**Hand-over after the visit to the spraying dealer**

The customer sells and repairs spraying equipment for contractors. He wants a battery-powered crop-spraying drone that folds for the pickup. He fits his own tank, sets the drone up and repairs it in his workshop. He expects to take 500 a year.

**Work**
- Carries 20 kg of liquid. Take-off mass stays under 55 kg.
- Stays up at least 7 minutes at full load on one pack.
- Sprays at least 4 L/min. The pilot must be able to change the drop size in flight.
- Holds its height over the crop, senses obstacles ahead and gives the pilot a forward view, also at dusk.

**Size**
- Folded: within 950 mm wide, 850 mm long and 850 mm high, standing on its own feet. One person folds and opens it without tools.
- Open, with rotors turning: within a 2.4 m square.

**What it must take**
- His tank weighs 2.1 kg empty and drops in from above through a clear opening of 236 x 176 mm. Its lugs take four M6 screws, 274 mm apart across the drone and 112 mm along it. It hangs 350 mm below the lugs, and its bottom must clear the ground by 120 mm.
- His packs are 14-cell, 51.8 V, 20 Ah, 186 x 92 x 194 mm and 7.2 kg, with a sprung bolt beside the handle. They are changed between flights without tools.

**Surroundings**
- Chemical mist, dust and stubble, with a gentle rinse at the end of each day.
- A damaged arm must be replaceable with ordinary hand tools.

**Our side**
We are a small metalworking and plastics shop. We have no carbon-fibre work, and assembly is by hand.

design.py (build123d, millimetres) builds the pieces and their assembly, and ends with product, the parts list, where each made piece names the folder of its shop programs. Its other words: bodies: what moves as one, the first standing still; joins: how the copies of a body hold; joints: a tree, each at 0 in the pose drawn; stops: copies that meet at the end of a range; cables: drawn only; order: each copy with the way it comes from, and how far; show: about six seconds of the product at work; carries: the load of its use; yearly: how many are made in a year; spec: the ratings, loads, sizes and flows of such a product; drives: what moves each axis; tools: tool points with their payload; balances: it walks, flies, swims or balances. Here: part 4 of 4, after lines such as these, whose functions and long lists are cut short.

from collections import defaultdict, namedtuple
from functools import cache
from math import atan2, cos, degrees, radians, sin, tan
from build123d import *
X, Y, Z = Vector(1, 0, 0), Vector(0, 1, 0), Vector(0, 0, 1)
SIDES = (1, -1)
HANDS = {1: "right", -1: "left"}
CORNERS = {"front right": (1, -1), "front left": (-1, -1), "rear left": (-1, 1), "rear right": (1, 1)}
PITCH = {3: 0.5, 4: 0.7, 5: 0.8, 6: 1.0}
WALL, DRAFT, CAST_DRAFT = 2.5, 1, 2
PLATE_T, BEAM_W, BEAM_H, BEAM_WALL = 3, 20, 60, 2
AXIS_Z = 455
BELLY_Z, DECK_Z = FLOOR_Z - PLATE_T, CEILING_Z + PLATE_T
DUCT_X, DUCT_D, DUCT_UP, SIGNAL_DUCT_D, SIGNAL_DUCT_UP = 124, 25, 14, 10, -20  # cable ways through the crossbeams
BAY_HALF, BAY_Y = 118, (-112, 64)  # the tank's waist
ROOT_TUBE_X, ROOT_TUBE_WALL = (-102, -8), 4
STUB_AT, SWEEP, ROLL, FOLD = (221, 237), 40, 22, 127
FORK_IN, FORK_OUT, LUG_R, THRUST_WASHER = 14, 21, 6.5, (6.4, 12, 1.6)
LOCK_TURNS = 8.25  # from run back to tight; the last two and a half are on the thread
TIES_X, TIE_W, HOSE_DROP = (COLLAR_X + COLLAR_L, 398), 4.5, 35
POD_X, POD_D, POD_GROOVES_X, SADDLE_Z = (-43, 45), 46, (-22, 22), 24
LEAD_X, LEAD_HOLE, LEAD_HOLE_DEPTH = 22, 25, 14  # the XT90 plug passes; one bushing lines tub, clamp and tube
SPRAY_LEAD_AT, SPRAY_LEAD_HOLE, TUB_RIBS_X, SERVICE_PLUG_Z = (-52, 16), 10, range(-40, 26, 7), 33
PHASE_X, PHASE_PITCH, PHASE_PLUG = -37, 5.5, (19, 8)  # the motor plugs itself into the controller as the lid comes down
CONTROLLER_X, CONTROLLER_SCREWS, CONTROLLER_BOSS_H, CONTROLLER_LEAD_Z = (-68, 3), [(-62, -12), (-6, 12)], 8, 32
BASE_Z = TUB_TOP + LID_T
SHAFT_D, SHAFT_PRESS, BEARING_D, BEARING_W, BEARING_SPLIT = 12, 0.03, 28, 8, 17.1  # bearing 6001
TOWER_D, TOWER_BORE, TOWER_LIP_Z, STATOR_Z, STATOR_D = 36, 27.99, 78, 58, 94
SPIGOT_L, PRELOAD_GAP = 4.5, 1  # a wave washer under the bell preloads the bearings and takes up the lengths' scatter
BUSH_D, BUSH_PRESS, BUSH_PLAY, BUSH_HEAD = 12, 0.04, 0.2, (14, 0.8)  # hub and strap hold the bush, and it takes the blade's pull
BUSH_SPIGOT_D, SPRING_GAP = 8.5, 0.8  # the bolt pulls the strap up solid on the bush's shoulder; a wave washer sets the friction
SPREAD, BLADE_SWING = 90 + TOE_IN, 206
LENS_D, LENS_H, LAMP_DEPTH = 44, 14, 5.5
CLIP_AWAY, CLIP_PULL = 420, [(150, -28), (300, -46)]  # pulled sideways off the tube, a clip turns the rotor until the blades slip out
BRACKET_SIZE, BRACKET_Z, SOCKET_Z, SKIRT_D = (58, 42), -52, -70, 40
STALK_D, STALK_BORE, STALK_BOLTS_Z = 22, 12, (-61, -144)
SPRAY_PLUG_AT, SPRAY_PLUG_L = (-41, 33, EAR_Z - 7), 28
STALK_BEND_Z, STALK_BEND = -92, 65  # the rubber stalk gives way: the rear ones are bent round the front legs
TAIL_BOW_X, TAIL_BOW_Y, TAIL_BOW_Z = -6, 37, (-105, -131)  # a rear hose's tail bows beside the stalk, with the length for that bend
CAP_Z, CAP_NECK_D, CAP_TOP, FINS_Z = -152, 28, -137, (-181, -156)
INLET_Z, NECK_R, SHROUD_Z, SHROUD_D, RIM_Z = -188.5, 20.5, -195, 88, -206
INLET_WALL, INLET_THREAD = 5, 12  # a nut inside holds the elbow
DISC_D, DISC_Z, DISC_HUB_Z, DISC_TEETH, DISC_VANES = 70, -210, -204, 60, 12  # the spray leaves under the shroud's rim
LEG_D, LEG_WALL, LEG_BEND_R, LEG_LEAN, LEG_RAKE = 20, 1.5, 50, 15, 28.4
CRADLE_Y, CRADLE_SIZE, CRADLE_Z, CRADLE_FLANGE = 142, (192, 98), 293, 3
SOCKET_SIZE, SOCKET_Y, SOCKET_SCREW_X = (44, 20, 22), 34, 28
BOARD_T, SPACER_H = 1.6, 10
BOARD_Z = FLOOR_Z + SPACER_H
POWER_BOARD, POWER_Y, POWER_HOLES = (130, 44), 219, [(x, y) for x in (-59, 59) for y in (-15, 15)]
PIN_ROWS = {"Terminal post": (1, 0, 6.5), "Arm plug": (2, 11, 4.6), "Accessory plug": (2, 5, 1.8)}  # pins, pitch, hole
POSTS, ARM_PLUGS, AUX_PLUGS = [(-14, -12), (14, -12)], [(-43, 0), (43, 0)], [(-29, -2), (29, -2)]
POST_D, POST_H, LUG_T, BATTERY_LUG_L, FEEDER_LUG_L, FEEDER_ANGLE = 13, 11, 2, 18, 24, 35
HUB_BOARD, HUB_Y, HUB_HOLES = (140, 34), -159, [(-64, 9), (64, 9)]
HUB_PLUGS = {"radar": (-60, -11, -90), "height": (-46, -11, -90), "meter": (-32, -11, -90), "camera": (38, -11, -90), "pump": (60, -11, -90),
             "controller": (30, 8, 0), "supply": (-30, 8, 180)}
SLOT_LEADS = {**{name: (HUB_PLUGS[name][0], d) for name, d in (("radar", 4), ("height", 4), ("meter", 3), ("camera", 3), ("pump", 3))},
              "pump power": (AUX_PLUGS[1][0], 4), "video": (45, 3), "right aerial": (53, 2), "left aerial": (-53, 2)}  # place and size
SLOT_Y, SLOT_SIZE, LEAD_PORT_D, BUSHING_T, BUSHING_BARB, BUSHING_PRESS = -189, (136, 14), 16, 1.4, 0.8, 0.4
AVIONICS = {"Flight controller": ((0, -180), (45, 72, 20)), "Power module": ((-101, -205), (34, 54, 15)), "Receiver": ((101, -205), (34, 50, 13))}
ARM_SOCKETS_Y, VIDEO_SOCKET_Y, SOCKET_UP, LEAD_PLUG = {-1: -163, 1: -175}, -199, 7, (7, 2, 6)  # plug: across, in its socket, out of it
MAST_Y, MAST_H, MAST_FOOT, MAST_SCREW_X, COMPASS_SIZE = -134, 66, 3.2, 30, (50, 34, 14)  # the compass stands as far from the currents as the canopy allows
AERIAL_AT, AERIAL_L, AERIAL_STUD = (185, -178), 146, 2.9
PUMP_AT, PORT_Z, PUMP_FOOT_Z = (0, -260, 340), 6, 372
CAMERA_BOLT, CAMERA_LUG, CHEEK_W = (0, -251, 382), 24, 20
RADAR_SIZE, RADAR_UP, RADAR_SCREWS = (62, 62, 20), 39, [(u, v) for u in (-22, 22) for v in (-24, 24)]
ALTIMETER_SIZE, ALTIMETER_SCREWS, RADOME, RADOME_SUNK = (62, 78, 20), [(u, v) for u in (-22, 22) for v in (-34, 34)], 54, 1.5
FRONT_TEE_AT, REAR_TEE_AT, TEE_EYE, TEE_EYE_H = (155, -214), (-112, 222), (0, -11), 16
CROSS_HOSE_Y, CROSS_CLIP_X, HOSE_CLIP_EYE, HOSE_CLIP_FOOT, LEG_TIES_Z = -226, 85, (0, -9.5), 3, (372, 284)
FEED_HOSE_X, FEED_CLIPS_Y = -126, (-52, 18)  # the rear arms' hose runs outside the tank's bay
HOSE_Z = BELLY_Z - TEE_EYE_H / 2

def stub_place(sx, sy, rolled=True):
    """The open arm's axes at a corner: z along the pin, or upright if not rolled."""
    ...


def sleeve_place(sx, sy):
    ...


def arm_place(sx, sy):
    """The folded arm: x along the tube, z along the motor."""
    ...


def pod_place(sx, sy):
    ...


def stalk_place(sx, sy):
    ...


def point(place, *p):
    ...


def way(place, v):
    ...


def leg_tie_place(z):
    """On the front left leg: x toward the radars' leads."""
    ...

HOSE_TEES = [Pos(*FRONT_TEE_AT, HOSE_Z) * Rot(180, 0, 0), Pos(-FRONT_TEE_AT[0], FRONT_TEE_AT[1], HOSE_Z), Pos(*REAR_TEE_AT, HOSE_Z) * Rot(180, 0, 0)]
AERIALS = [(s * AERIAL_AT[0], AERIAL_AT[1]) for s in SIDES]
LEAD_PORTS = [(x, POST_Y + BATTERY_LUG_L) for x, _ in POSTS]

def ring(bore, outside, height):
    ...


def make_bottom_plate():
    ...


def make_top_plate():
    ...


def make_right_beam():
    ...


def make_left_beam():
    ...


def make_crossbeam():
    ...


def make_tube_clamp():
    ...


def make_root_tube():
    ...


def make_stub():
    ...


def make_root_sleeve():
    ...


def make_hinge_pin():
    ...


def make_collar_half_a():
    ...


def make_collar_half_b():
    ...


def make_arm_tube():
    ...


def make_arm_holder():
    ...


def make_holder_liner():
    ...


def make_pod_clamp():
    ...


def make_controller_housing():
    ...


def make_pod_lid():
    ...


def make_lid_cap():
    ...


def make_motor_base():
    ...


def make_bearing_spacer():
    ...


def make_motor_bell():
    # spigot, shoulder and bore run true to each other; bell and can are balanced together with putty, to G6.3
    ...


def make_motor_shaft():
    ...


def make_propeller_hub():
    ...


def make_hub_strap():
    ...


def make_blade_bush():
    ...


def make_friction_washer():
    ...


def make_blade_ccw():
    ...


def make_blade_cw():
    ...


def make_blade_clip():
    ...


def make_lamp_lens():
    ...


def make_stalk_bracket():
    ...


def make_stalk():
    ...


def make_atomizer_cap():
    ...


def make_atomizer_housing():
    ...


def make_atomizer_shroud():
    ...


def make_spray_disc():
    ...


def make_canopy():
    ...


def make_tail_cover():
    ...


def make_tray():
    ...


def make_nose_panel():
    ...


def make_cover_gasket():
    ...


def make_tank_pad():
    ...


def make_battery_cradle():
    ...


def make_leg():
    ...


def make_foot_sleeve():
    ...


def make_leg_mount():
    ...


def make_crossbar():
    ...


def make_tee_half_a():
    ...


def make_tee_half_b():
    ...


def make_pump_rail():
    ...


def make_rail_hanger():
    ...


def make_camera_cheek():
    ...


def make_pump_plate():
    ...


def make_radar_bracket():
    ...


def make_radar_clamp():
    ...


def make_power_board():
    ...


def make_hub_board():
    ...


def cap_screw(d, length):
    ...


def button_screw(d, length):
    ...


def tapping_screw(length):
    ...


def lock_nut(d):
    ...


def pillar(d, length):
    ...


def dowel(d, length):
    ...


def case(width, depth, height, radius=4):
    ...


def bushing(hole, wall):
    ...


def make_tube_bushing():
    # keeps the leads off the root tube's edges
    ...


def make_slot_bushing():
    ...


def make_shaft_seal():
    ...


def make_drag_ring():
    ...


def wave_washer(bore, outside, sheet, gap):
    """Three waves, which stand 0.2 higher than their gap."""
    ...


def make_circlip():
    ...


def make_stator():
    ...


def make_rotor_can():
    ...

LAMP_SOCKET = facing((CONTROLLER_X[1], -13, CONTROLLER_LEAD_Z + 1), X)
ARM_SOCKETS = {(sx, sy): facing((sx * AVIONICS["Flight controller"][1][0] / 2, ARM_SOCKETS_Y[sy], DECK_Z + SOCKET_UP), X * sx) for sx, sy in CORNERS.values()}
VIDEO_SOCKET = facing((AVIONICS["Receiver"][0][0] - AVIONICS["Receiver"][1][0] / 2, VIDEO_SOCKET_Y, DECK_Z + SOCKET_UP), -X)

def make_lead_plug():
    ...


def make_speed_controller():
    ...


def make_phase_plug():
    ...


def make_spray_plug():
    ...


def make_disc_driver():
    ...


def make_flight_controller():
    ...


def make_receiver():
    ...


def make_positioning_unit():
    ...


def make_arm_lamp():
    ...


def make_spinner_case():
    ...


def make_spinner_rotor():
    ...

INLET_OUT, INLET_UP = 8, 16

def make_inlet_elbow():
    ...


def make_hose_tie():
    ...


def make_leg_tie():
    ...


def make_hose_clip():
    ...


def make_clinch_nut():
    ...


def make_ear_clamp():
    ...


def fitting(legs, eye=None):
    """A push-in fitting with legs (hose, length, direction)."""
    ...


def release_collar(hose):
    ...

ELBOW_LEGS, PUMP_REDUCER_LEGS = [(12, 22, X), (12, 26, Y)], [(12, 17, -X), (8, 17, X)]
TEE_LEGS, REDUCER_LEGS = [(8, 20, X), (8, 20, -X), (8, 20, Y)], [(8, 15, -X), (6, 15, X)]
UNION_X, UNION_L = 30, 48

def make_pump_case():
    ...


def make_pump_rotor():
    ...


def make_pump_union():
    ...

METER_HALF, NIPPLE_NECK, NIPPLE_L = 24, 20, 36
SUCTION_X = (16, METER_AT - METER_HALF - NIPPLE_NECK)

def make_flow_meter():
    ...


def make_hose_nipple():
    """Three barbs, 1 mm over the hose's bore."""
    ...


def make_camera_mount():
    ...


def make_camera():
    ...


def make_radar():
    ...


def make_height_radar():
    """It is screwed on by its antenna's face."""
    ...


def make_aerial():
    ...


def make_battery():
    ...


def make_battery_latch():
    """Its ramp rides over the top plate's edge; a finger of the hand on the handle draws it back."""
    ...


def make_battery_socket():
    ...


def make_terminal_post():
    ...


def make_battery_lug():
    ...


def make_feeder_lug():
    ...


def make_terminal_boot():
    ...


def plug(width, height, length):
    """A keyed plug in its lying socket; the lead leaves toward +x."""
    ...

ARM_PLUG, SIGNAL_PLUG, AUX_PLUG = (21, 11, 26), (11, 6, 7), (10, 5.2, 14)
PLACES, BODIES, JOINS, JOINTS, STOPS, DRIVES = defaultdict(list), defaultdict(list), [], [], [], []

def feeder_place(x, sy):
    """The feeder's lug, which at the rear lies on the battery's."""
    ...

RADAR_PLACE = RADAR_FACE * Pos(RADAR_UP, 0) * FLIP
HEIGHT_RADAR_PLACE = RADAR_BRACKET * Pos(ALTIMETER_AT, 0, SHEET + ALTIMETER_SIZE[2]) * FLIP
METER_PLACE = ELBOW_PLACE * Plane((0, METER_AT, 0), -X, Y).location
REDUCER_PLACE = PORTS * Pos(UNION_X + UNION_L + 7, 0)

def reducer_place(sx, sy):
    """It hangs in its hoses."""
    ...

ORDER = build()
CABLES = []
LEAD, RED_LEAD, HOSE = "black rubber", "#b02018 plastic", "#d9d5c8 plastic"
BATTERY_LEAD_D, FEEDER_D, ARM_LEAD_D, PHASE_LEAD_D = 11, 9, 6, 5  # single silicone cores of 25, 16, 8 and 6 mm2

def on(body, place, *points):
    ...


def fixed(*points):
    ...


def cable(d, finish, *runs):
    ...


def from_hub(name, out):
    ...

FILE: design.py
def at_slot(name, *heights):
    return fixed(*((SLOT_LEADS[name][0], SLOT_Y, z) for z in heights))


def through_slot(name, z, onward):
    """From the hub board down through the bottom plate."""
    cable(SLOT_LEADS[name][1], LEAD, from_hub(name, HUB_Y + HUB_PLUGS[name][1] - SIGNAL_PLUG[2] - SLOT_Y) + at_slot(name, z) + onward)

def from_socket(place, out, body="frame"):
    return on(body, place, (0, 0, LEAD_PLUG[2]), (0, 0, out))


def from_tee(tee, leg, out):
    _, length, ahead = TEE_LEGS[leg]
    return on("frame", HOSE_TEES[tee], ahead * (length - 2), ahead * (length + out))


def lay_arm(corner):
    (sx, sy), arm = CORNERS[corner], f"{corner} arm"
    upright, stub, sleeve, tube = stub_place(sx, sy, False), stub_place(sx, sy), sleeve_place(sx, sy), arm_place(sx, sy)
    atomizer, stalk = f"{corner} atomizer", stalk_place(sx, sy)
    pod, up, plug_z = pod_place(sx, sy), -sx * sy, BOARD_Z + BOARD_T + ARM_PLUG[1] / 2
    for d, colour, lane, pole in ((ARM_LEAD_D, RED_LEAD, 3.2, 1), (ARM_LEAD_D, LEAD, -3.2, -1), (4, LEAD, -8.4, 0)):
        if pole:
            turning, pin_y = point(upright, ROOT_TUBE_X[0] - 48, 0, lane - 1.5), sy * POWER_Y + sx * pole * PIN_ROWS["Arm plug"][1] / 2
            home = fixed((sx * (ARM_PLUGS[1][0] + ARM_PLUG[2]), pin_y, plug_z), (turning.X, pin_y, plug_z + 5 + 5 * pole), turning)
        else:
            home = from_socket(ARM_SOCKETS[sx, sy], 45 + 9 * sy)
            x, y, _ = home[-1][1]
            low = AXIS_Z + SIGNAL_DUCT_UP
            home += fixed((x, y, 450)) if sy < 0 else fixed((x, y, low), (sx * DUCT_X, y, low), (sx * DUCT_X, 115, low))
            home += on("frame", upright, (ROOT_TUBE_X[0] - 30, 0, lane - 1.5))
        bend_x = LEAD_X + (5 if pole else 3.5)
        twist = (way(sleeve, Z * up) - way(pod, Y)).normalized() * 1.3 * lane
        cable(d, colour, home + on("frame", upright, (ROOT_TUBE_X[0] + 30, 0, lane - 1.5)) + on("frame", stub, (-20, 0, (lane + 2) * up), (0, 0, (lane + 2) * up)),
              on(arm, sleeve, (2, 0, (lane + 2) * up), (60, 0, (lane + 2) * up)) + [(arm, point(pod, -300, 0, 0) + twist)]
              + on(arm, pod, (-120, -lane, -6), (bend_x, -lane, -6), (bend_x, -lane, CONTROLLER_LEAD_Z), (CONTROLLER_X[1], -lane, CONTROLLER_LEAD_Z)))
    lamp = point(LAMP_SOCKET, 0, 0, LEAD_PLUG[2])
    for s, colour in zip(SIDES, (RED_LEAD, LEAD)):
        cable(1.6, colour, on(arm, pod * Pos(0, 0.9 * s), lamp, (LEAD_X, -8.4, lamp.Z), (LEAD_X, -8.4, 4), (POD_X[1] + LAMP_DEPTH, -8.4, 4)))
    for k in (-1, 0, 1):
        cable(PHASE_LEAD_D, LEAD, on(arm, pod * Pos(PHASE_X + k * PHASE_PITCH, 0), (0, 0, BASE_Z - 0.1), (0, 0, STATOR_Z)))
    (x, y), (plug_x, side, z) = SPRAY_LEAD_AT, SPRAY_PLUG_AT
    cable(4, LEAD, on(arm, pod, (x, y, SADDLE_Z + WALL + 2), (x, y, 19), (x - 4, side, 2), (x - 4, side, z), SPRAY_PLUG_AT))
    cable(4, LEAD, on(arm, pod, (plug_x + SPRAY_PLUG_L, side, z), (0, side, z), (0, 14, z)))
    cable(3, LEAD, on(arm, pod, (1.5, 0, BRACKET_Z + WALL - LEAD_PLUG[2])) + on(arm, stalk, (3.6, 0, STALK_BOLTS_Z[0]))
          + on(atomizer, stalk, (3.6, 0, STALK_BOLTS_Z[1]), (3, 0, FINS_Z[1])))

    first, second = ((x + TIE_W / 2, 0, -HOSE_DROP) for x in TIES_X)
    if sy < 0:
        feed = from_tee(sx < 0, sx < 0, 50) + fixed((sx * 264, -210, 432))
    else:
        feed = from_tee(2, sx < 0, 160 - sx * REAR_TEE_AT[0]) + fixed((sx * 212, 236, 385), (sx * 222, 205, 325), (sx * 232, 175, 335))
    cable(8, HOSE, feed, on(arm, tube, (first[0] - 6, *first[1:]), (185, 0, -HOSE_DROP), (235, 0, -72), (310, 0, -72), (368, 0, -HOSE_DROP), (second[0] + 16, *second[1:]))
          + on(arm, reducer_place(sx, sy), (-38, 0, 0), (-13, 0, 0)))
    inlet, reducer = -NECK_R - INLET_OUT, reducer_place(sx, sy)
    if sy < 0:
        tail = on(arm, reducer, (62, 0, 0)) + on(atomizer, stalk, (inlet, 0, CAP_Z))
    else:
        upper, lower = ((TAIL_BOW_X, -sx * TAIL_BOW_Y, z) for z in TAIL_BOW_Z)
        tail = on(arm, reducer, (22, 0, 0)) + on(arm, stalk, upper) + on(atomizer, stalk, lower, (inlet, 0, FINS_Z[1]))
    cable(6, HOSE, on(arm, reducer, (13, 0, 0)) + tail + on(atomizer, stalk, (inlet, 0, INLET_Z + INLET_UP)))


def feeder_end(x, sy, z):
    """From a post to the duct."""
    lug = on("frame", feeder_place(x, sy), (FEEDER_LUG_L, 0, 2 * LUG_T), (FEEDER_LUG_L + (12 if x > 0 else 28), 0, 2 * LUG_T + 2))
    return lug + fixed((66, sy * (207 + x / 2), z), (107, sy * 209, z), (DUCT_X, sy * 150, z))


def lay_power():
    socket_z = CRADLE_Z + 18
    for s, colour in ((1, RED_LEAD), (-1, LEAD)):
        x, y, z = s * POSTS[1][0], LEAD_PORTS[0][1], AXIS_Z + DUCT_UP + s * (FEEDER_D / 2 + 0.1)
        cable(BATTERY_LEAD_D, colour, fixed((x, CRADLE_Y + SOCKET_Y + SOCKET_SIZE[1] / 2, socket_z), (x, y, socket_z), (x, y, BOARD_Z - 3)))
        # plus and minus lie together, so that their fields cancel at the compass; the front board stands the other way round
        cable(FEEDER_D, colour, feeder_end(x, 1, z) + feeder_end(-x, -1, z)[::-1])
    aux_z, aux_y = BOARD_Z + BOARD_T + AUX_PLUG[1] / 2, AUX_PLUGS[0][1] + AUX_PLUG[2] - POWER_Y
    left, right, deck = AUX_PLUGS[0][0], AUX_PLUGS[1][0], DECK_Z + SOCKET_UP
    cable(4, LEAD, fixed((right, aux_y, aux_z)) + at_slot("pump power", aux_z + 4, 426, 405) + fixed((38, -122, 400), (14, -122, 350), (14, PUMP_AT[1] + 118, 350)))
    cable(3, RED_LEAD, fixed((left, aux_y, aux_z), (left, -195, aux_z), (-64, -198, deck), (-84, -198, deck)))
    cable(3, RED_LEAD, fixed((-84, -210, deck), (-22.5, -210, deck)))
    cable(3, RED_LEAD, from_hub("supply", 10) + fixed((-47, -151, deck), (-101, -151, deck), (-101, -178, deck)))


def lay_signals():
    deck = DECK_Z + SOCKET_UP
    cable(3, LEAD, fixed((84, -210, deck), (22.5, -210, deck)))
    cable(3, LEAD, fixed((0, -152, DECK_Z + MAST_H), (0, -152, DECK_Z + AVIONICS["Flight controller"][1][2])))
    cable(3, LEAD, from_hub("controller", 10) + fixed((47, -151, deck), (22.5, -151, deck)))
    through_slot("pump", 411, fixed((44, -119, 411), (0, -119, 395), (0, -119, 355), (0, PUMP_AT[1] + 118, 355)))
    _, bolt_y, bolt_z = CAMERA_BOLT
    to_camera = {s: fixed((12 + 4 * s, -218, 408), (4 * s, -234, 408), (4 * s, bolt_y, 408), (4 * s, bolt_y, bolt_z + 7)) for s in SIDES}
    through_slot("camera", 408, to_camera[-1])
    cable(3, LEAD, from_socket(VIDEO_SOCKET, 39) + at_slot("video", 430, 408) + to_camera[1])
    through_slot("meter", 408, fixed((-32, -218, 408), (-108, -219, 409), (-130, -219, 300)) + on("frame", METER_PLACE, (42, 0, 0), (23, 0, 0)))
    for name, s, end in (("radar", 1, on("frame", RADAR_PLACE, (-18, 75, 8), (-18, RADAR_SIZE[1] / 2 + 8, 8))),
                         ("height", -1, fixed((-150, -205, 232)) + on("frame", HEIGHT_RADAR_PLACE, (0, 78, 10), (0, ALTIMETER_SIZE[1] / 2, 10)))):
        down_leg = [point(leg_tie_place(z), LEG_D / 2 + 2.1, 2.1 * s, 0) for z in (394, *LEG_TIES_Z, 262)]
        through_slot(name, 401 + 3 * s, fixed((-105, -172 - 4 * s, 399 + 2 * s), *down_leg) + end)
    for s, (x, y), port in zip(SIDES, AERIALS, (-191, -185)):
        under = fixed((x - s * 5, y, BELLY_Z - 2), (s * 70, y + 4, BELLY_Z - 2), (s * 53, y + 4, 413))
        cable(2, LEAD, under + at_slot(f"{HANDS[s]} aerial", 413, 430, 448) + fixed((68, port, 462), (68, port, deck), (84, port, deck)))


def lay_hoses():
    cable(8, HOSE, on("frame", REDUCER_PLACE, (15, 0, 0), (45, 0, 0)) + from_tee(0, 2, 42)[::-1])
    cable(8, HOSE, from_tee(0, 1, 12) + fixed(*((s * (CROSS_CLIP_X + 14), CROSS_HOSE_Y, HOSE_Z) for s in SIDES)) + from_tee(1, 0, 12)[::-1])
    inner = REAR_TEE_AT[0]
    cable(8, HOSE, from_tee(1, 2, 20) + fixed((inner, -160, 410), (inner, -118, 410), (FEED_HOSE_X, -92, HOSE_Z), (FEED_HOSE_X, 56, HOSE_Z), (inner, 100, 408), (inner, 170, 408))
          + from_tee(2, 2, 14)[::-1])


for name in CORNERS:
    lay_arm(name)
lay_power()
lay_signals()
lay_hoses()


# ---------------------------------------------------------------- the product

def copies(piece, shape):
    return [place * shape for place in PLACES[piece]]


def at_corners(moves):
    return {f"{corner} {name}": value for corner in CORNERS for name, value in moves.items()}


def made(material, finish, *pieces):
    return {piece: {"folder": piece.lower().replace(" ", "_"), "material": material, "finish": finish} for piece in pieces}


def bought(name, grams, finish="black plastic", **more):
    return {"bought": name, "grams": grams, "finish": finish, **more}


def thread(d, start, end, male=False, pitch=None):
    return {"male": male, "d": d, "pitch": pitch or PITCH[d], "from": list(start), "to": list(end)}


BLACK, PAINT, RED, BLUE = "#26272a plastic", "#222326 paint", "#f0321e plastic", "#1f78e0 plastic"
MOTOR = "frameless outer-rotor brushless motor 9416, 100 rpm/V, 54 V, 1440 W rated"
SPINNER = "sealed brushless motor 28 x 25 with an 11 mm pilot, 250 rpm/V, 54 V, 60 W"
PUMP = "brushless diaphragm pump with motor and driver, 54 V, 60 W, 5 L/min"
CAMERA = "pilot's camera with two lamps, on a torque hinge, 12 V, 6 W"
RADAR, ALTIMETER = "obstacle radar 24 GHz, 12 V, 2 W", "height radar 24 GHz, 12 V, 2 W"
BATTERY = "lithium battery pack 14S, 51.8 V, 20 Ah, with protection board, thermistor, switch and sprung latch"
SPRING_STEEL = {"material": "stainless spring steel 301", "flexible": True}
PIECES = {
    **made("aluminium 6061-T6", PAINT, "Bottom plate", "Top plate", "Root tube", "Arm tube", "Pod lid", "Leg", "Crossbar", "Pump plate", "Radar clamp"),
    **made("aluminium 6063-T6", PAINT, "Right beam", "Left beam", "Crossbeam", "Tube clamp", "Pump rail"),
    **made("aluminium 6063-T6", "aluminium", "Atomizer housing"),
    **made("aluminium 6061-T6", "aluminium", "Bearing spacer"),
    **made("aluminium 7075-T6", PAINT, "Propeller hub", "Hub strap", "Stub"),
    **made("aluminium 5052-H32", PAINT, "Rail hanger", "Camera cheek", "Radar bracket"),
    **made("aluminium A380", PAINT, "Root sleeve", "Pod clamp", "Controller housing", "Motor base", "Motor bell", "Leg mount"),
    **made("stainless steel 303", "stainless steel", "Hinge pin", "Motor shaft", "Blade bush"),
    **made("PA6-GF30", BLACK, "Collar half A", "Collar half B", "Arm holder", "Stalk bracket", "Atomizer cap", "Atomizer shroud", "Tray", "Battery cradle", "Tee half A", "Tee half B"),
    **made("PA6-GF30", "#45484e plastic", "Blade CCW", "Blade CW"),
    **made("ASA", RED, "Canopy", "Tail cover"),
    **made("ASA", BLACK, "Nose panel", "Lid cap"),
    **made("PC", "clear", "Lamp lens"),
    **made("acetal (POM)", "#b9ad94 plastic", "Spray disc"),
    **made("acetal (POM)", BLACK, "Friction washer"),
    **made("rubber EPDM", "black rubber", "Holder liner", "Stalk", "Tank pad"),
    **made("foam", "black rubber", "Blade clip", "Cover gasket"),
    **made("FR4", "green plastic", "Power board", "Hub board"),
    "Stator": bought(MOTOR, 470, "copper"),
    "Rotor can": bought(MOTOR, 220, PAINT),
    "Bearing outer ring": {"bought": "BEARING 6001"},
    "Bearing inner ring": {"bought": "BEARING 6001"},
    "Circlip": bought("circlip DIN 471 12 x 1, stainless", 0.6, "stainless steel", **SPRING_STEEL),
    "Preload washer": bought("wave washer 12 x 17 x 0.25, 1.8 high when free", 0.2, "stainless steel", **SPRING_STEEL),
    "Blade spring": bought("wave washer 12 x 20 x 0.3, 1.4 high when free", 0.5, "stainless steel", **SPRING_STEEL),
    "Drag ring": {"bought": "ORING 40x1.5", "material": "rubber EPDM"},
    "Speed controller": bought("potted field-oriented speed controller with leads and sockets, 54 V, 80 A, 120 A peak", 110),
    "Phase plug": bought("3-pole bullet plug, 5 mm pins, 100 A", 12, "#f0b020 plastic"),
    "Lead plug": bought("sealed keyed round plug, 7 mm", 1),
    "Spray plug": bought("sealed keyed in-line plug and socket, 3-pole, 5 A", 5),
    "Arm lamp": bought("LED navigation lamp, 5 V, 1 W", 5, "white plastic"),
    "Disc driver": bought("potted brushless driver, 54 V, 3 A", 14),
    "Spinner case": bought(SPINNER, 45, "aluminium"),
    "Spinner rotor": bought(SPINNER, 20, "stainless steel", threads=[thread(3, (0, 0, DISC_Z), (0, 0, DISC_Z - 5), True)]),
    "Shaft seal": bought("greased rotary lip seal 4 x 8 x 2, 10 m/s", 0.1, "black rubber", material="rubber FKM"),
    "Inlet elbow": bought("swivel bulkhead elbow M5 for 6 mm hose, 2 mm bore", 9, "chrome", threads=[thread(5, (0, 0, 0), (INLET_THREAD, 0, 0), True)]),
    "Hose tie": bought("hose clip with cable tie, 40 / 8", 1.3, material="PA6", flexible=True),
    "Leg tie": bought("cable tie 4.5 x 120", 0.5, material="PA6", flexible=True),
    "Hose clip": bought("screw-on hose clip, 8 mm", 1, material="PA6"),
    "Ear clamp": bought("ear clamp 12 mm, stainless", 1, "stainless steel", material="stainless steel 304"),
    "Clinch nut": {"bought": "CLINCH M6"},
    "Duct bushing": bought("rubber cable bushing for a 25 mm hole, 20 long", 3, "black rubber", material="rubber EPDM"),
    "Pod bushing": bought("rubber cable bushing for a 25 mm hole, 14 long", 2.5, "black rubber", material="rubber EPDM"),
    "Signal bushing": bought("rubber cable bushing for a 10 mm hole, 20 long", 1, "black rubber", material="rubber EPDM"),
    "Spray bushing": bought("rubber cable bushing for a 10 mm hole", 0.4, "black rubber", material="rubber EPDM"),
    "Tube bushing": bought("rubber cable bushing for a 32 mm bore", 1.6, "black rubber", material="rubber EPDM"),
    "Lead bushing": bought("rubber cable bushing for a 16 mm hole", 0.7, "black rubber", material="rubber EPDM"),
    "Slot bushing": bought("split rubber cable entry strip 136 x 14", 6, "black rubber", material="rubber EPDM"),
    "Hose tee": bought("push-in tee 8 mm with mounting eye", 12),
    "Hose reducer": bought("push-in reducer 8 to 6 mm with anti-drip check valve, opens at 0.3 bar", 6),
    "Pump reducer": bought("push-in reducer 12 to 8 mm with check valve", 10),
    "Suction elbow": bought("push-in elbow 12 mm", 16),
    **{f"Release collar {d}": bought(f"release collar of a push-in fitting, {d} mm", d / 12, BLUE) for d in (6, 8, 12)},
    "Suction hose": bought("polyurethane hose 12 x 8", 4, "#d9d5c8 plastic", material="TPU"),
    "Pump case": bought(PUMP, 330, threads=[thread(16, (s * UNION_X, 0, PORT_Z), (s * (UNION_X - 11), 0, PORT_Z), pitch=1.5) for s in SIDES]),
    "Pump rotor": bought(PUMP, 90, "steel"),
    "Pump union": bought("stem adaptor M16 x 1.5 to 12 mm, nickel-plated", 50, "chrome", threads=[thread(16, (0, 0, 0), (0, 0, -9), True, 1.5)]),
    "Flow meter": bought("turbine flow meter 0.5 to 10 L/min, 12 V", 45, "#55565a plastic",
                         threads=[thread(16, (0, 0, s * METER_HALF), (0, 0, s * (METER_HALF - 11)), pitch=1.5) for s in SIDES]),
    "Hose nipple": bought("barbed hose nipple M16 x 1.5 for 8 mm bore, nickel-plated", 55, "chrome", threads=[thread(16, (0, 0, 0), (0, 0, -9), True, 1.5)]),
    "Camera": bought(CAMERA, 95),
    "Camera mount": bought(CAMERA, 15),
    "Camera lamp": bought(CAMERA, 2, "white plastic"),
    "Radar": bought(RADAR, 95, threads=[thread(3, (*p, 0), (*p, 8)) for p in RADAR_SCREWS]),
    "Radome": bought(RADAR, 6, "#b4b4b4 plastic"),
    "Height radar": bought(ALTIMETER, 100, threads=[thread(3, (*p, ALTIMETER_SIZE[2]), (*p, ALTIMETER_SIZE[2] - 8)) for p in ALTIMETER_SCREWS]),
    "Height radome": bought(ALTIMETER, 6, "#b4b4b4 plastic"),
    "Aerial": bought("whip aerial 2.4 GHz with stud and side lead", 15, threads=[thread(3, (0, 0, 0), (0, 0, AERIAL_STUD), True)]),
    "Foot sleeve": bought("foam rubber hose 36 x 19", 35, "black rubber", material="foam"),
    "Battery": bought(BATTERY, 7185, "#1a1a1c plastic"),
    "Battery latch": bought(BATTERY, 15),
    "Battery socket": bought("floating blind-mate battery connector, 300 A continuous", 70,
                             threads=[thread(3, (s * SOCKET_SCREW_X, 0, 0), (s * SOCKET_SCREW_X, 0, 7)) for s in SIDES]),
    "Terminal post": bought("board terminal M6, 300 A continuous", 10, "brass", threads=[thread(6, (0, 0, POST_H), (0, 0, 0))]),
    "Battery lug": bought("angled cable lug M6 for 25 mm2, with shrink sleeve", 12),
    "Feeder lug": bought("cable lug M6 for 16 mm2, with shrink sleeve", 8),
    "Terminal boot": bought("rubber boot for an M6 terminal", 2, "black rubber", material="rubber EPDM"),
    "Arm plug": bought("XT90 plug and lying socket, 90 A", 16, "#f0b020 plastic"),
    "Accessory plug": bought("XT30 plug and lying socket, 15 A", 3, "#f0b020 plastic"),
    "Signal plug": bought("sealed 4-pole signal plug and lying socket, 2 mm pitch", 1, "white plastic"),
    "Flight controller": bought("flight controller with gyroscopes, accelerometers and barometer, 12 V, 5 W", 90),
    "Positioning unit": bought("satellite receiver with compass, on a mast, 5 V", 60),
    "Power module": bought("power module with two separate fused converters, 54 V to 12 V, 3 A each", 55),
    "Receiver": bought("radio and video link 2.4 GHz, 12 V", 30),
    **{f"Pillar M{d}x{h}": bought(f"hexagon spacer M{d} x {h}, tapped through", d * h / 16, "stainless steel", threads=[thread(d, (0, 0, 0), (0, 0, h))]) for d, h in ((3, 10), (4, 18), (4, 30))},
    "Thrust washer": {"bought": "NYLON M6"},
    **{piece: {"bought": f"{standard} {piece.split()[-1]}", "material": "stainless steel 304", "finish": "stainless steel"} for piece in PLACES
       for kind, standard in (("Screw", "ISO4762"), ("Button screw", "ISO7380"), ("Tapping screw", "TAPPING"), ("Nut", "ISO10511"), ("Dowel", "ISO2338")) if piece.startswith(kind)},
}

if __name__ == "__main__":
    assembly = Compound(children=[
        *copies("Bottom plate", make_bottom_plate()),  # Bottom plate
        *copies("Top plate", make_top_plate()),  # Top plate
        *copies("Root tube", make_root_tube()),  # Root tube
        *copies("Arm tube", make_arm_tube()),  # Arm tube
        *copies("Pod lid", make_pod_lid()),  # Pod lid
        *copies("Leg", make_leg()),  # Leg
        *copies("Crossbar", make_crossbar()),  # Crossbar
        *copies("Pump plate", make_pump_plate()),  # Pump plate
        *copies("Radar clamp", make_radar_clamp()),  # Radar clamp
        *copies("Right beam", make_right_beam()),  # Right beam
        *copies("Left beam", make_left_beam()),  # Left beam
        *copies("Crossbeam", make_crossbeam()),  # Crossbeam
        *copies("Tube clamp", make_tube_clamp()),  # Tube clamp
        *copies("Pump rail", make_pump_rail()),  # Pump rail
        *copies("Atomizer housing", make_atomizer_housing()),  # Atomizer housing
        *copies("Bearing spacer", make_bearing_spacer()),  # Bearing spacer
        *copies("Propeller hub", make_propeller_hub()),  # Propeller hub
        *copies("Hub strap", make_hub_strap()),  # Hub strap
        *copies("Rail hanger", make_rail_hanger()),  # Rail hanger
        *copies("Camera cheek", make_camera_cheek()),  # Camera cheek
        *copies("Radar bracket", make_radar_bracket()),  # Radar bracket
        *copies("Stub", make_stub()),  # Stub
        *copies("Root sleeve", make_root_sleeve()),  # Root sleeve
        *copies("Pod clamp", make_pod_clamp()),  # Pod clamp
        *copies("Controller housing", make_controller_housing()),  # Controller housing
        *copies("Motor base", make_motor_base()),  # Motor base
        *copies("Motor bell", make_motor_bell()),  # Motor bell
        *copies("Leg mount", make_leg_mount()),  # Leg mount
        *copies("Hinge pin", make_hinge_pin()),  # Hinge pin
        *copies("Motor shaft", make_motor_shaft()),  # Motor shaft
        *copies("Blade bush", make_blade_bush()),  # Blade bush
        *copies("Collar half A", make_collar_half_a()),  # Collar half A
        *copies("Collar half B", make_collar_half_b()),  # Collar half B
        *copies("Arm holder", make_arm_holder()),  # Arm holder
        *copies("Stalk bracket", make_stalk_bracket()),  # Stalk bracket
        *copies("Atomizer cap", make_atomizer_cap()),  # Atomizer cap
        *copies("Atomizer shroud", make_atomizer_shroud()),  # Atomizer shroud
        *copies("Tray", make_tray()),  # Tray
        *copies("Battery cradle", make_battery_cradle()),  # Battery cradle
        *copies("Tee half A", make_tee_half_a()),  # Tee half A
        *copies("Tee half B", make_tee_half_b()),  # Tee half B
        *copies("Blade CCW", make_blade_ccw()),  # Blade CCW
        *copies("Blade CW", make_blade_cw()),  # Blade CW
        *copies("Canopy", make_canopy()),  # Canopy
        *copies("Tail cover", make_tail_cover()),  # Tail cover
        *copies("Nose panel", make_nose_panel()),  # Nose panel
        *copies("Lid cap", make_lid_cap()),  # Lid cap
        *copies("Lamp lens", make_lamp_lens()),  # Lamp lens
        *copies("Spray disc", make_spray_disc()),  # Spray disc
        *copies("Friction washer", make_friction_washer()),  # Friction washer
        *copies("Holder liner", make_holder_liner()),  # Holder liner
        *copies("Stalk", make_stalk()),  # Stalk
        *copies("Tank pad", make_tank_pad()),  # Tank pad
        *copies("Blade clip", make_blade_clip()),  # Blade clip
        *copies("Cover gasket", make_cover_gasket()),  # Cover gasket
        *copies("Power board", make_power_board()),  # Power board
        *copies("Hub board", make_hub_board()),  # Hub board
        *copies("Stator", make_stator()),  # Stator
        *copies("Rotor can", make_rotor_can()),  # Rotor can
        *copies("Bearing outer ring", ring(BEARING_SPLIT + 0.5, BEARING_D, BEARING_W)),  # Bearing outer ring
        *copies("Bearing inner ring", ring(SHAFT_D, BEARING_SPLIT, BEARING_W)),  # Bearing inner ring
        *copies("Circlip", make_circlip()),  # Circlip
        *copies("Preload washer", wave_washer(SHAFT_D + 0.2, 17, 0.25, PRELOAD_GAP)),  # Preload washer
        *copies("Blade spring", wave_washer(BUSH_D + 0.2, 20, 0.3, SPRING_GAP)),  # Blade spring
        *copies("Drag ring", make_drag_ring()),  # Drag ring
        *copies("Speed controller", make_speed_controller()),  # Speed controller
        *copies("Phase plug", make_phase_plug()),  # Phase plug
        *copies("Lead plug", make_lead_plug()),  # Lead plug
        *copies("Spray plug", make_spray_plug()),  # Spray plug
        *copies("Arm lamp", make_arm_lamp()),  # Arm lamp
        *copies("Disc driver", make_disc_driver()),  # Disc driver
        *copies("Spinner case", make_spinner_case()),  # Spinner case
        *copies("Spinner rotor", make_spinner_rotor()),  # Spinner rotor
        *copies("Shaft seal", make_shaft_seal()),  # Shaft seal
        *copies("Inlet elbow", make_inlet_elbow()),  # Inlet elbow
        *copies("Hose tie", make_hose_tie()),  # Hose tie
        *copies("Leg tie", make_leg_tie()),  # Leg tie
        *copies("Hose clip", make_hose_clip()),  # Hose clip
        *copies("Ear clamp", make_ear_clamp()),  # Ear clamp
        *copies("Clinch nut", make_clinch_nut()),  # Clinch nut
        *copies("Duct bushing", bushing(DUCT_D, BEAM_W)),  # Duct bushing
        *copies("Pod bushing", bushing(LEAD_HOLE, LEAD_HOLE_DEPTH)),  # Pod bushing
        *copies("Signal bushing", bushing(SIGNAL_DUCT_D, BEAM_W)),  # Signal bushing
        *copies("Spray bushing", bushing(SPRAY_LEAD_HOLE, WALL)),  # Spray bushing
        *copies("Tube bushing", make_tube_bushing()),  # Tube bushing
        *copies("Lead bushing", bushing(LEAD_PORT_D, PLATE_T)),  # Lead bushing
        *copies("Slot bushing", make_slot_bushing()),  # Slot bushing
        *copies("Hose tee", fitting(TEE_LEGS, TEE_EYE)),  # Hose tee
        *copies("Hose reducer", fitting(REDUCER_LEGS)),  # Hose reducer
        *copies("Pump reducer", fitting(PUMP_REDUCER_LEGS)),  # Pump reducer
        *copies("Suction elbow", fitting(ELBOW_LEGS)),  # Suction elbow
        *copies("Release collar 6", release_collar(6)),  # Release collar 6
        *copies("Release collar 8", release_collar(8)),  # Release collar 8
        *copies("Release collar 12", release_collar(12)),  # Release collar 12
        *copies("Suction hose", ring(8, 12, SUCTION_X[1] - SUCTION_X[0])),  # Suction hose
        *copies("Pump case", make_pump_case()),  # Pump case
        *copies("Pump rotor", make_pump_rotor()),  # Pump rotor
        *copies("Pump union", make_pump_union()),  # Pump union
        *copies("Flow meter", make_flow_meter()),  # Flow meter
        *copies("Hose nipple", make_hose_nipple()),  # Hose nipple
        *copies("Camera", make_camera()),  # Camera
        *copies("Camera mount", make_camera_mount()),  # Camera mount
        *copies("Camera lamp", dowel(20, 3)),  # Camera lamp
        *copies("Radar", make_radar()),  # Radar
        *copies("Radome", case(RADOME, RADOME, 2, 3)),  # Radome
        *copies("Height radar", make_height_radar()),  # Height radar
        *copies("Height radome", case(RADOME, RADOME, 2, 3)),  # Height radome
        *copies("Aerial", make_aerial()),  # Aerial
        *copies("Foot sleeve", make_foot_sleeve()),  # Foot sleeve
        *copies("Battery", make_battery()),  # Battery
        *copies("Battery latch", make_battery_latch()),  # Battery latch
        *copies("Battery socket", make_battery_socket()),  # Battery socket
        *copies("Terminal post", make_terminal_post()),  # Terminal post
        *copies("Battery lug", make_battery_lug()),  # Battery lug
        *copies("Feeder lug", make_feeder_lug()),  # Feeder lug
        *copies("Terminal boot", make_terminal_boot()),  # Terminal boot
        *copies("Arm plug", plug(*ARM_PLUG)),  # Arm plug
        *copies("Accessory plug", plug(*AUX_PLUG)),  # Accessory plug
        *copies("Signal plug", plug(*SIGNAL_PLUG)),  # Signal plug
        *copies("Flight controller", make_flight_controller()),  # Flight controller
        *copies("Positioning unit", make_positioning_unit()),  # Positioning unit
        *copies("Power module", case(*AVIONICS["Power module"][1])),  # Power module
        *copies("Receiver", make_receiver()),  # Receiver
        *copies("Pillar M3x10", pillar(3, 10)),  # Pillar M3x10
        *copies("Pillar M4x18", pillar(4, 18)),  # Pillar M4x18
        *copies("Pillar M4x30", pillar(4, 30)),  # Pillar M4x30
        *copies("Thrust washer", ring(*THRUST_WASHER)),  # Thrust washer
        *copies("Screw M3x6", cap_screw(3, 6)),  # Screw M3x6
        *copies("Screw M3x10", cap_screw(3, 10)),  # Screw M3x10
        *copies("Nut M3", lock_nut(3)),  # Nut M3
        *copies("Screw M3x20", cap_screw(3, 20)),  # Screw M3x20
        *copies("Button screw M4x8", button_screw(4, 8)),  # Button screw M4x8
        *copies("Screw M3x8", cap_screw(3, 8)),  # Screw M3x8
        *copies("Screw M4x12", cap_screw(4, 12)),  # Screw M4x12
        *copies("Nut M4", lock_nut(4)),  # Nut M4
        *copies("Screw M4x35", cap_screw(4, 35)),  # Screw M4x35
        *copies("Dowel 4x12", dowel(4, 12)),  # Dowel 4x12
        *copies("Button screw M4x10", button_screw(4, 10)),  # Button screw M4x10
        *copies("Screw M4x75", cap_screw(4, 75)),  # Screw M4x75
        *copies("Screw M3x16", cap_screw(3, 16)),  # Screw M3x16
        *copies("Screw M3x30", cap_screw(3, 30)),  # Screw M3x30
        *copies("Screw M4x20", cap_screw(4, 20)),  # Screw M4x20
        *copies("Tapping screw 2.9x9.5", tapping_screw(9.5)),  # Tapping screw 2.9x9.5
        *copies("Dowel 4x5", dowel(4, 5)),  # Dowel 4x5
        *copies("Dowel 3x6", dowel(3, 6)),  # Dowel 3x6
        *copies("Screw M4x25", cap_screw(4, 25)),  # Screw M4x25
        *copies("Screw M3x25", cap_screw(3, 25)),  # Screw M3x25
        *copies("Button screw M3x6", button_screw(3, 6)),  # Button screw M3x6
        *copies("Nut M5", lock_nut(5)),  # Nut M5
        *copies("Tapping screw 2.9x38", tapping_screw(38)),  # Tapping screw 2.9x38
        *copies("Screw M3x35", cap_screw(3, 35)),  # Screw M3x35
        *copies("Screw M3x45", cap_screw(3, 45)),  # Screw M3x45
        *copies("Button screw M6x16", button_screw(6, 16)),  # Button screw M6x16
        *copies("Button screw M6x12", button_screw(6, 12)),  # Button screw M6x12
    ])

product = {
    "name": "Folding four-rotor crop-spraying drone",
    "yearly": 500,
    "pieces": PIECES,
    "bodies": dict(BODIES),
    "joins": JOINS,  # screws in tapped metal take thread-locker, which isn't listed
    "joints": JOINTS,
    "stops": STOPS,
    "drives": DRIVES,
    # no tank is fitted: it hangs through the bay from four screws in the pads, with its hose on the flow meter
    "tools": [{"on": "Top plate-1", "at": [0, sum(BAY_Y) / 2, DECK_Z], "payload_kg": 20}],
    "carries": [{"on": ["Tank pad-1", "Tank pad-2"], "newtons": 220}],
    "balances": True,
    # 51.8 V rail: battery, 300 A socket, two 25 mm2 leads to the rear power board's posts, and a 16 mm2 pair on to the front one's; 110 A in hover, 320 A for seconds.
    #   Each rotor (42 A, 80 A peak): XT90 on its power board, two 8 mm2 leads inside the tube, speed controller in the pod, phase plug and three 6 mm2 leads
    #   to the stator. No brake or encoder.
    #   Each disc and arm lamp: a plug from that speed controller; the disc by the driver in the stalk bracket and a plugged lead inside the stalk, 1.2 A.
    #   Pump (own driver, 1.2 A) and power module: an XT30 each, behind a 5 A fuse, on the front power board.
    #   The rotors have no fuse, as one that blew would drop the aircraft: the battery's protection board and the speed controllers' current limits guard them.
    # 12 V flight rail, 3 A: the power module's first converter to the flight controller, and from it to positioning unit and receiver, which has two aerials.
    #   Each speed controller has its own pulse lead from the flight controller.
    # 12 V accessory rail, 3 A: the second converter to the hub board, and by a resettable fuse each to pump signal, flow meter, camera and both radars.
    #   Their CAN bus goes to the flight controller without a supply core, and carries no motor command. The camera's video lead goes straight to the receiver.
    # There is no stop button: the radio disarms the drives, and the battery's switch or its removal cuts them off.
    "cables": CABLES,
    "order": ORDER,
    "show": [
        {"move": {name: value for side in HANDS.values() for name, value in ((f"front {side} fold", -FOLD), (f"rear {side} stalk", STALK_BEND))}, "seconds": 1},
        {"move": {f"rear {side} fold": -FOLD for side in HANDS.values()}, "seconds": 1},
        {"move": {**at_corners({"lock": -360 * LOCK_TURNS}), **{f"rear {side} stalk": 0 for side in HANDS.values()}, "camera tilt": 30}, "seconds": 1},
        *({"move": at_corners({"clip": travel, "rotor": angle}), "seconds": 0.3, "steady": True} for travel, angle in CLIP_PULL),
        {"move": at_corners({"clip": CLIP_AWAY, "blade A": SPREAD, "blade B": SPREAD}), "seconds": 0.6},
        {"move": {"pump": 1440, **{f"{corner} rotor": 1080 * sx * sy for corner, (sx, sy) in CORNERS.items()}, **at_corners({"disc": 2160})},
         "seconds": 2.4, "steady": True},
    ],
    "spec": {"grams": 24700, "volts": 51.8,
             "flows": [{"of": "water", "bar": 3, "in": list(point(METER_PLACE, 0, 0, 54)), "out": list(point(REDUCER_PLACE, 15, 0, 0)), "bore": 4}]},
}
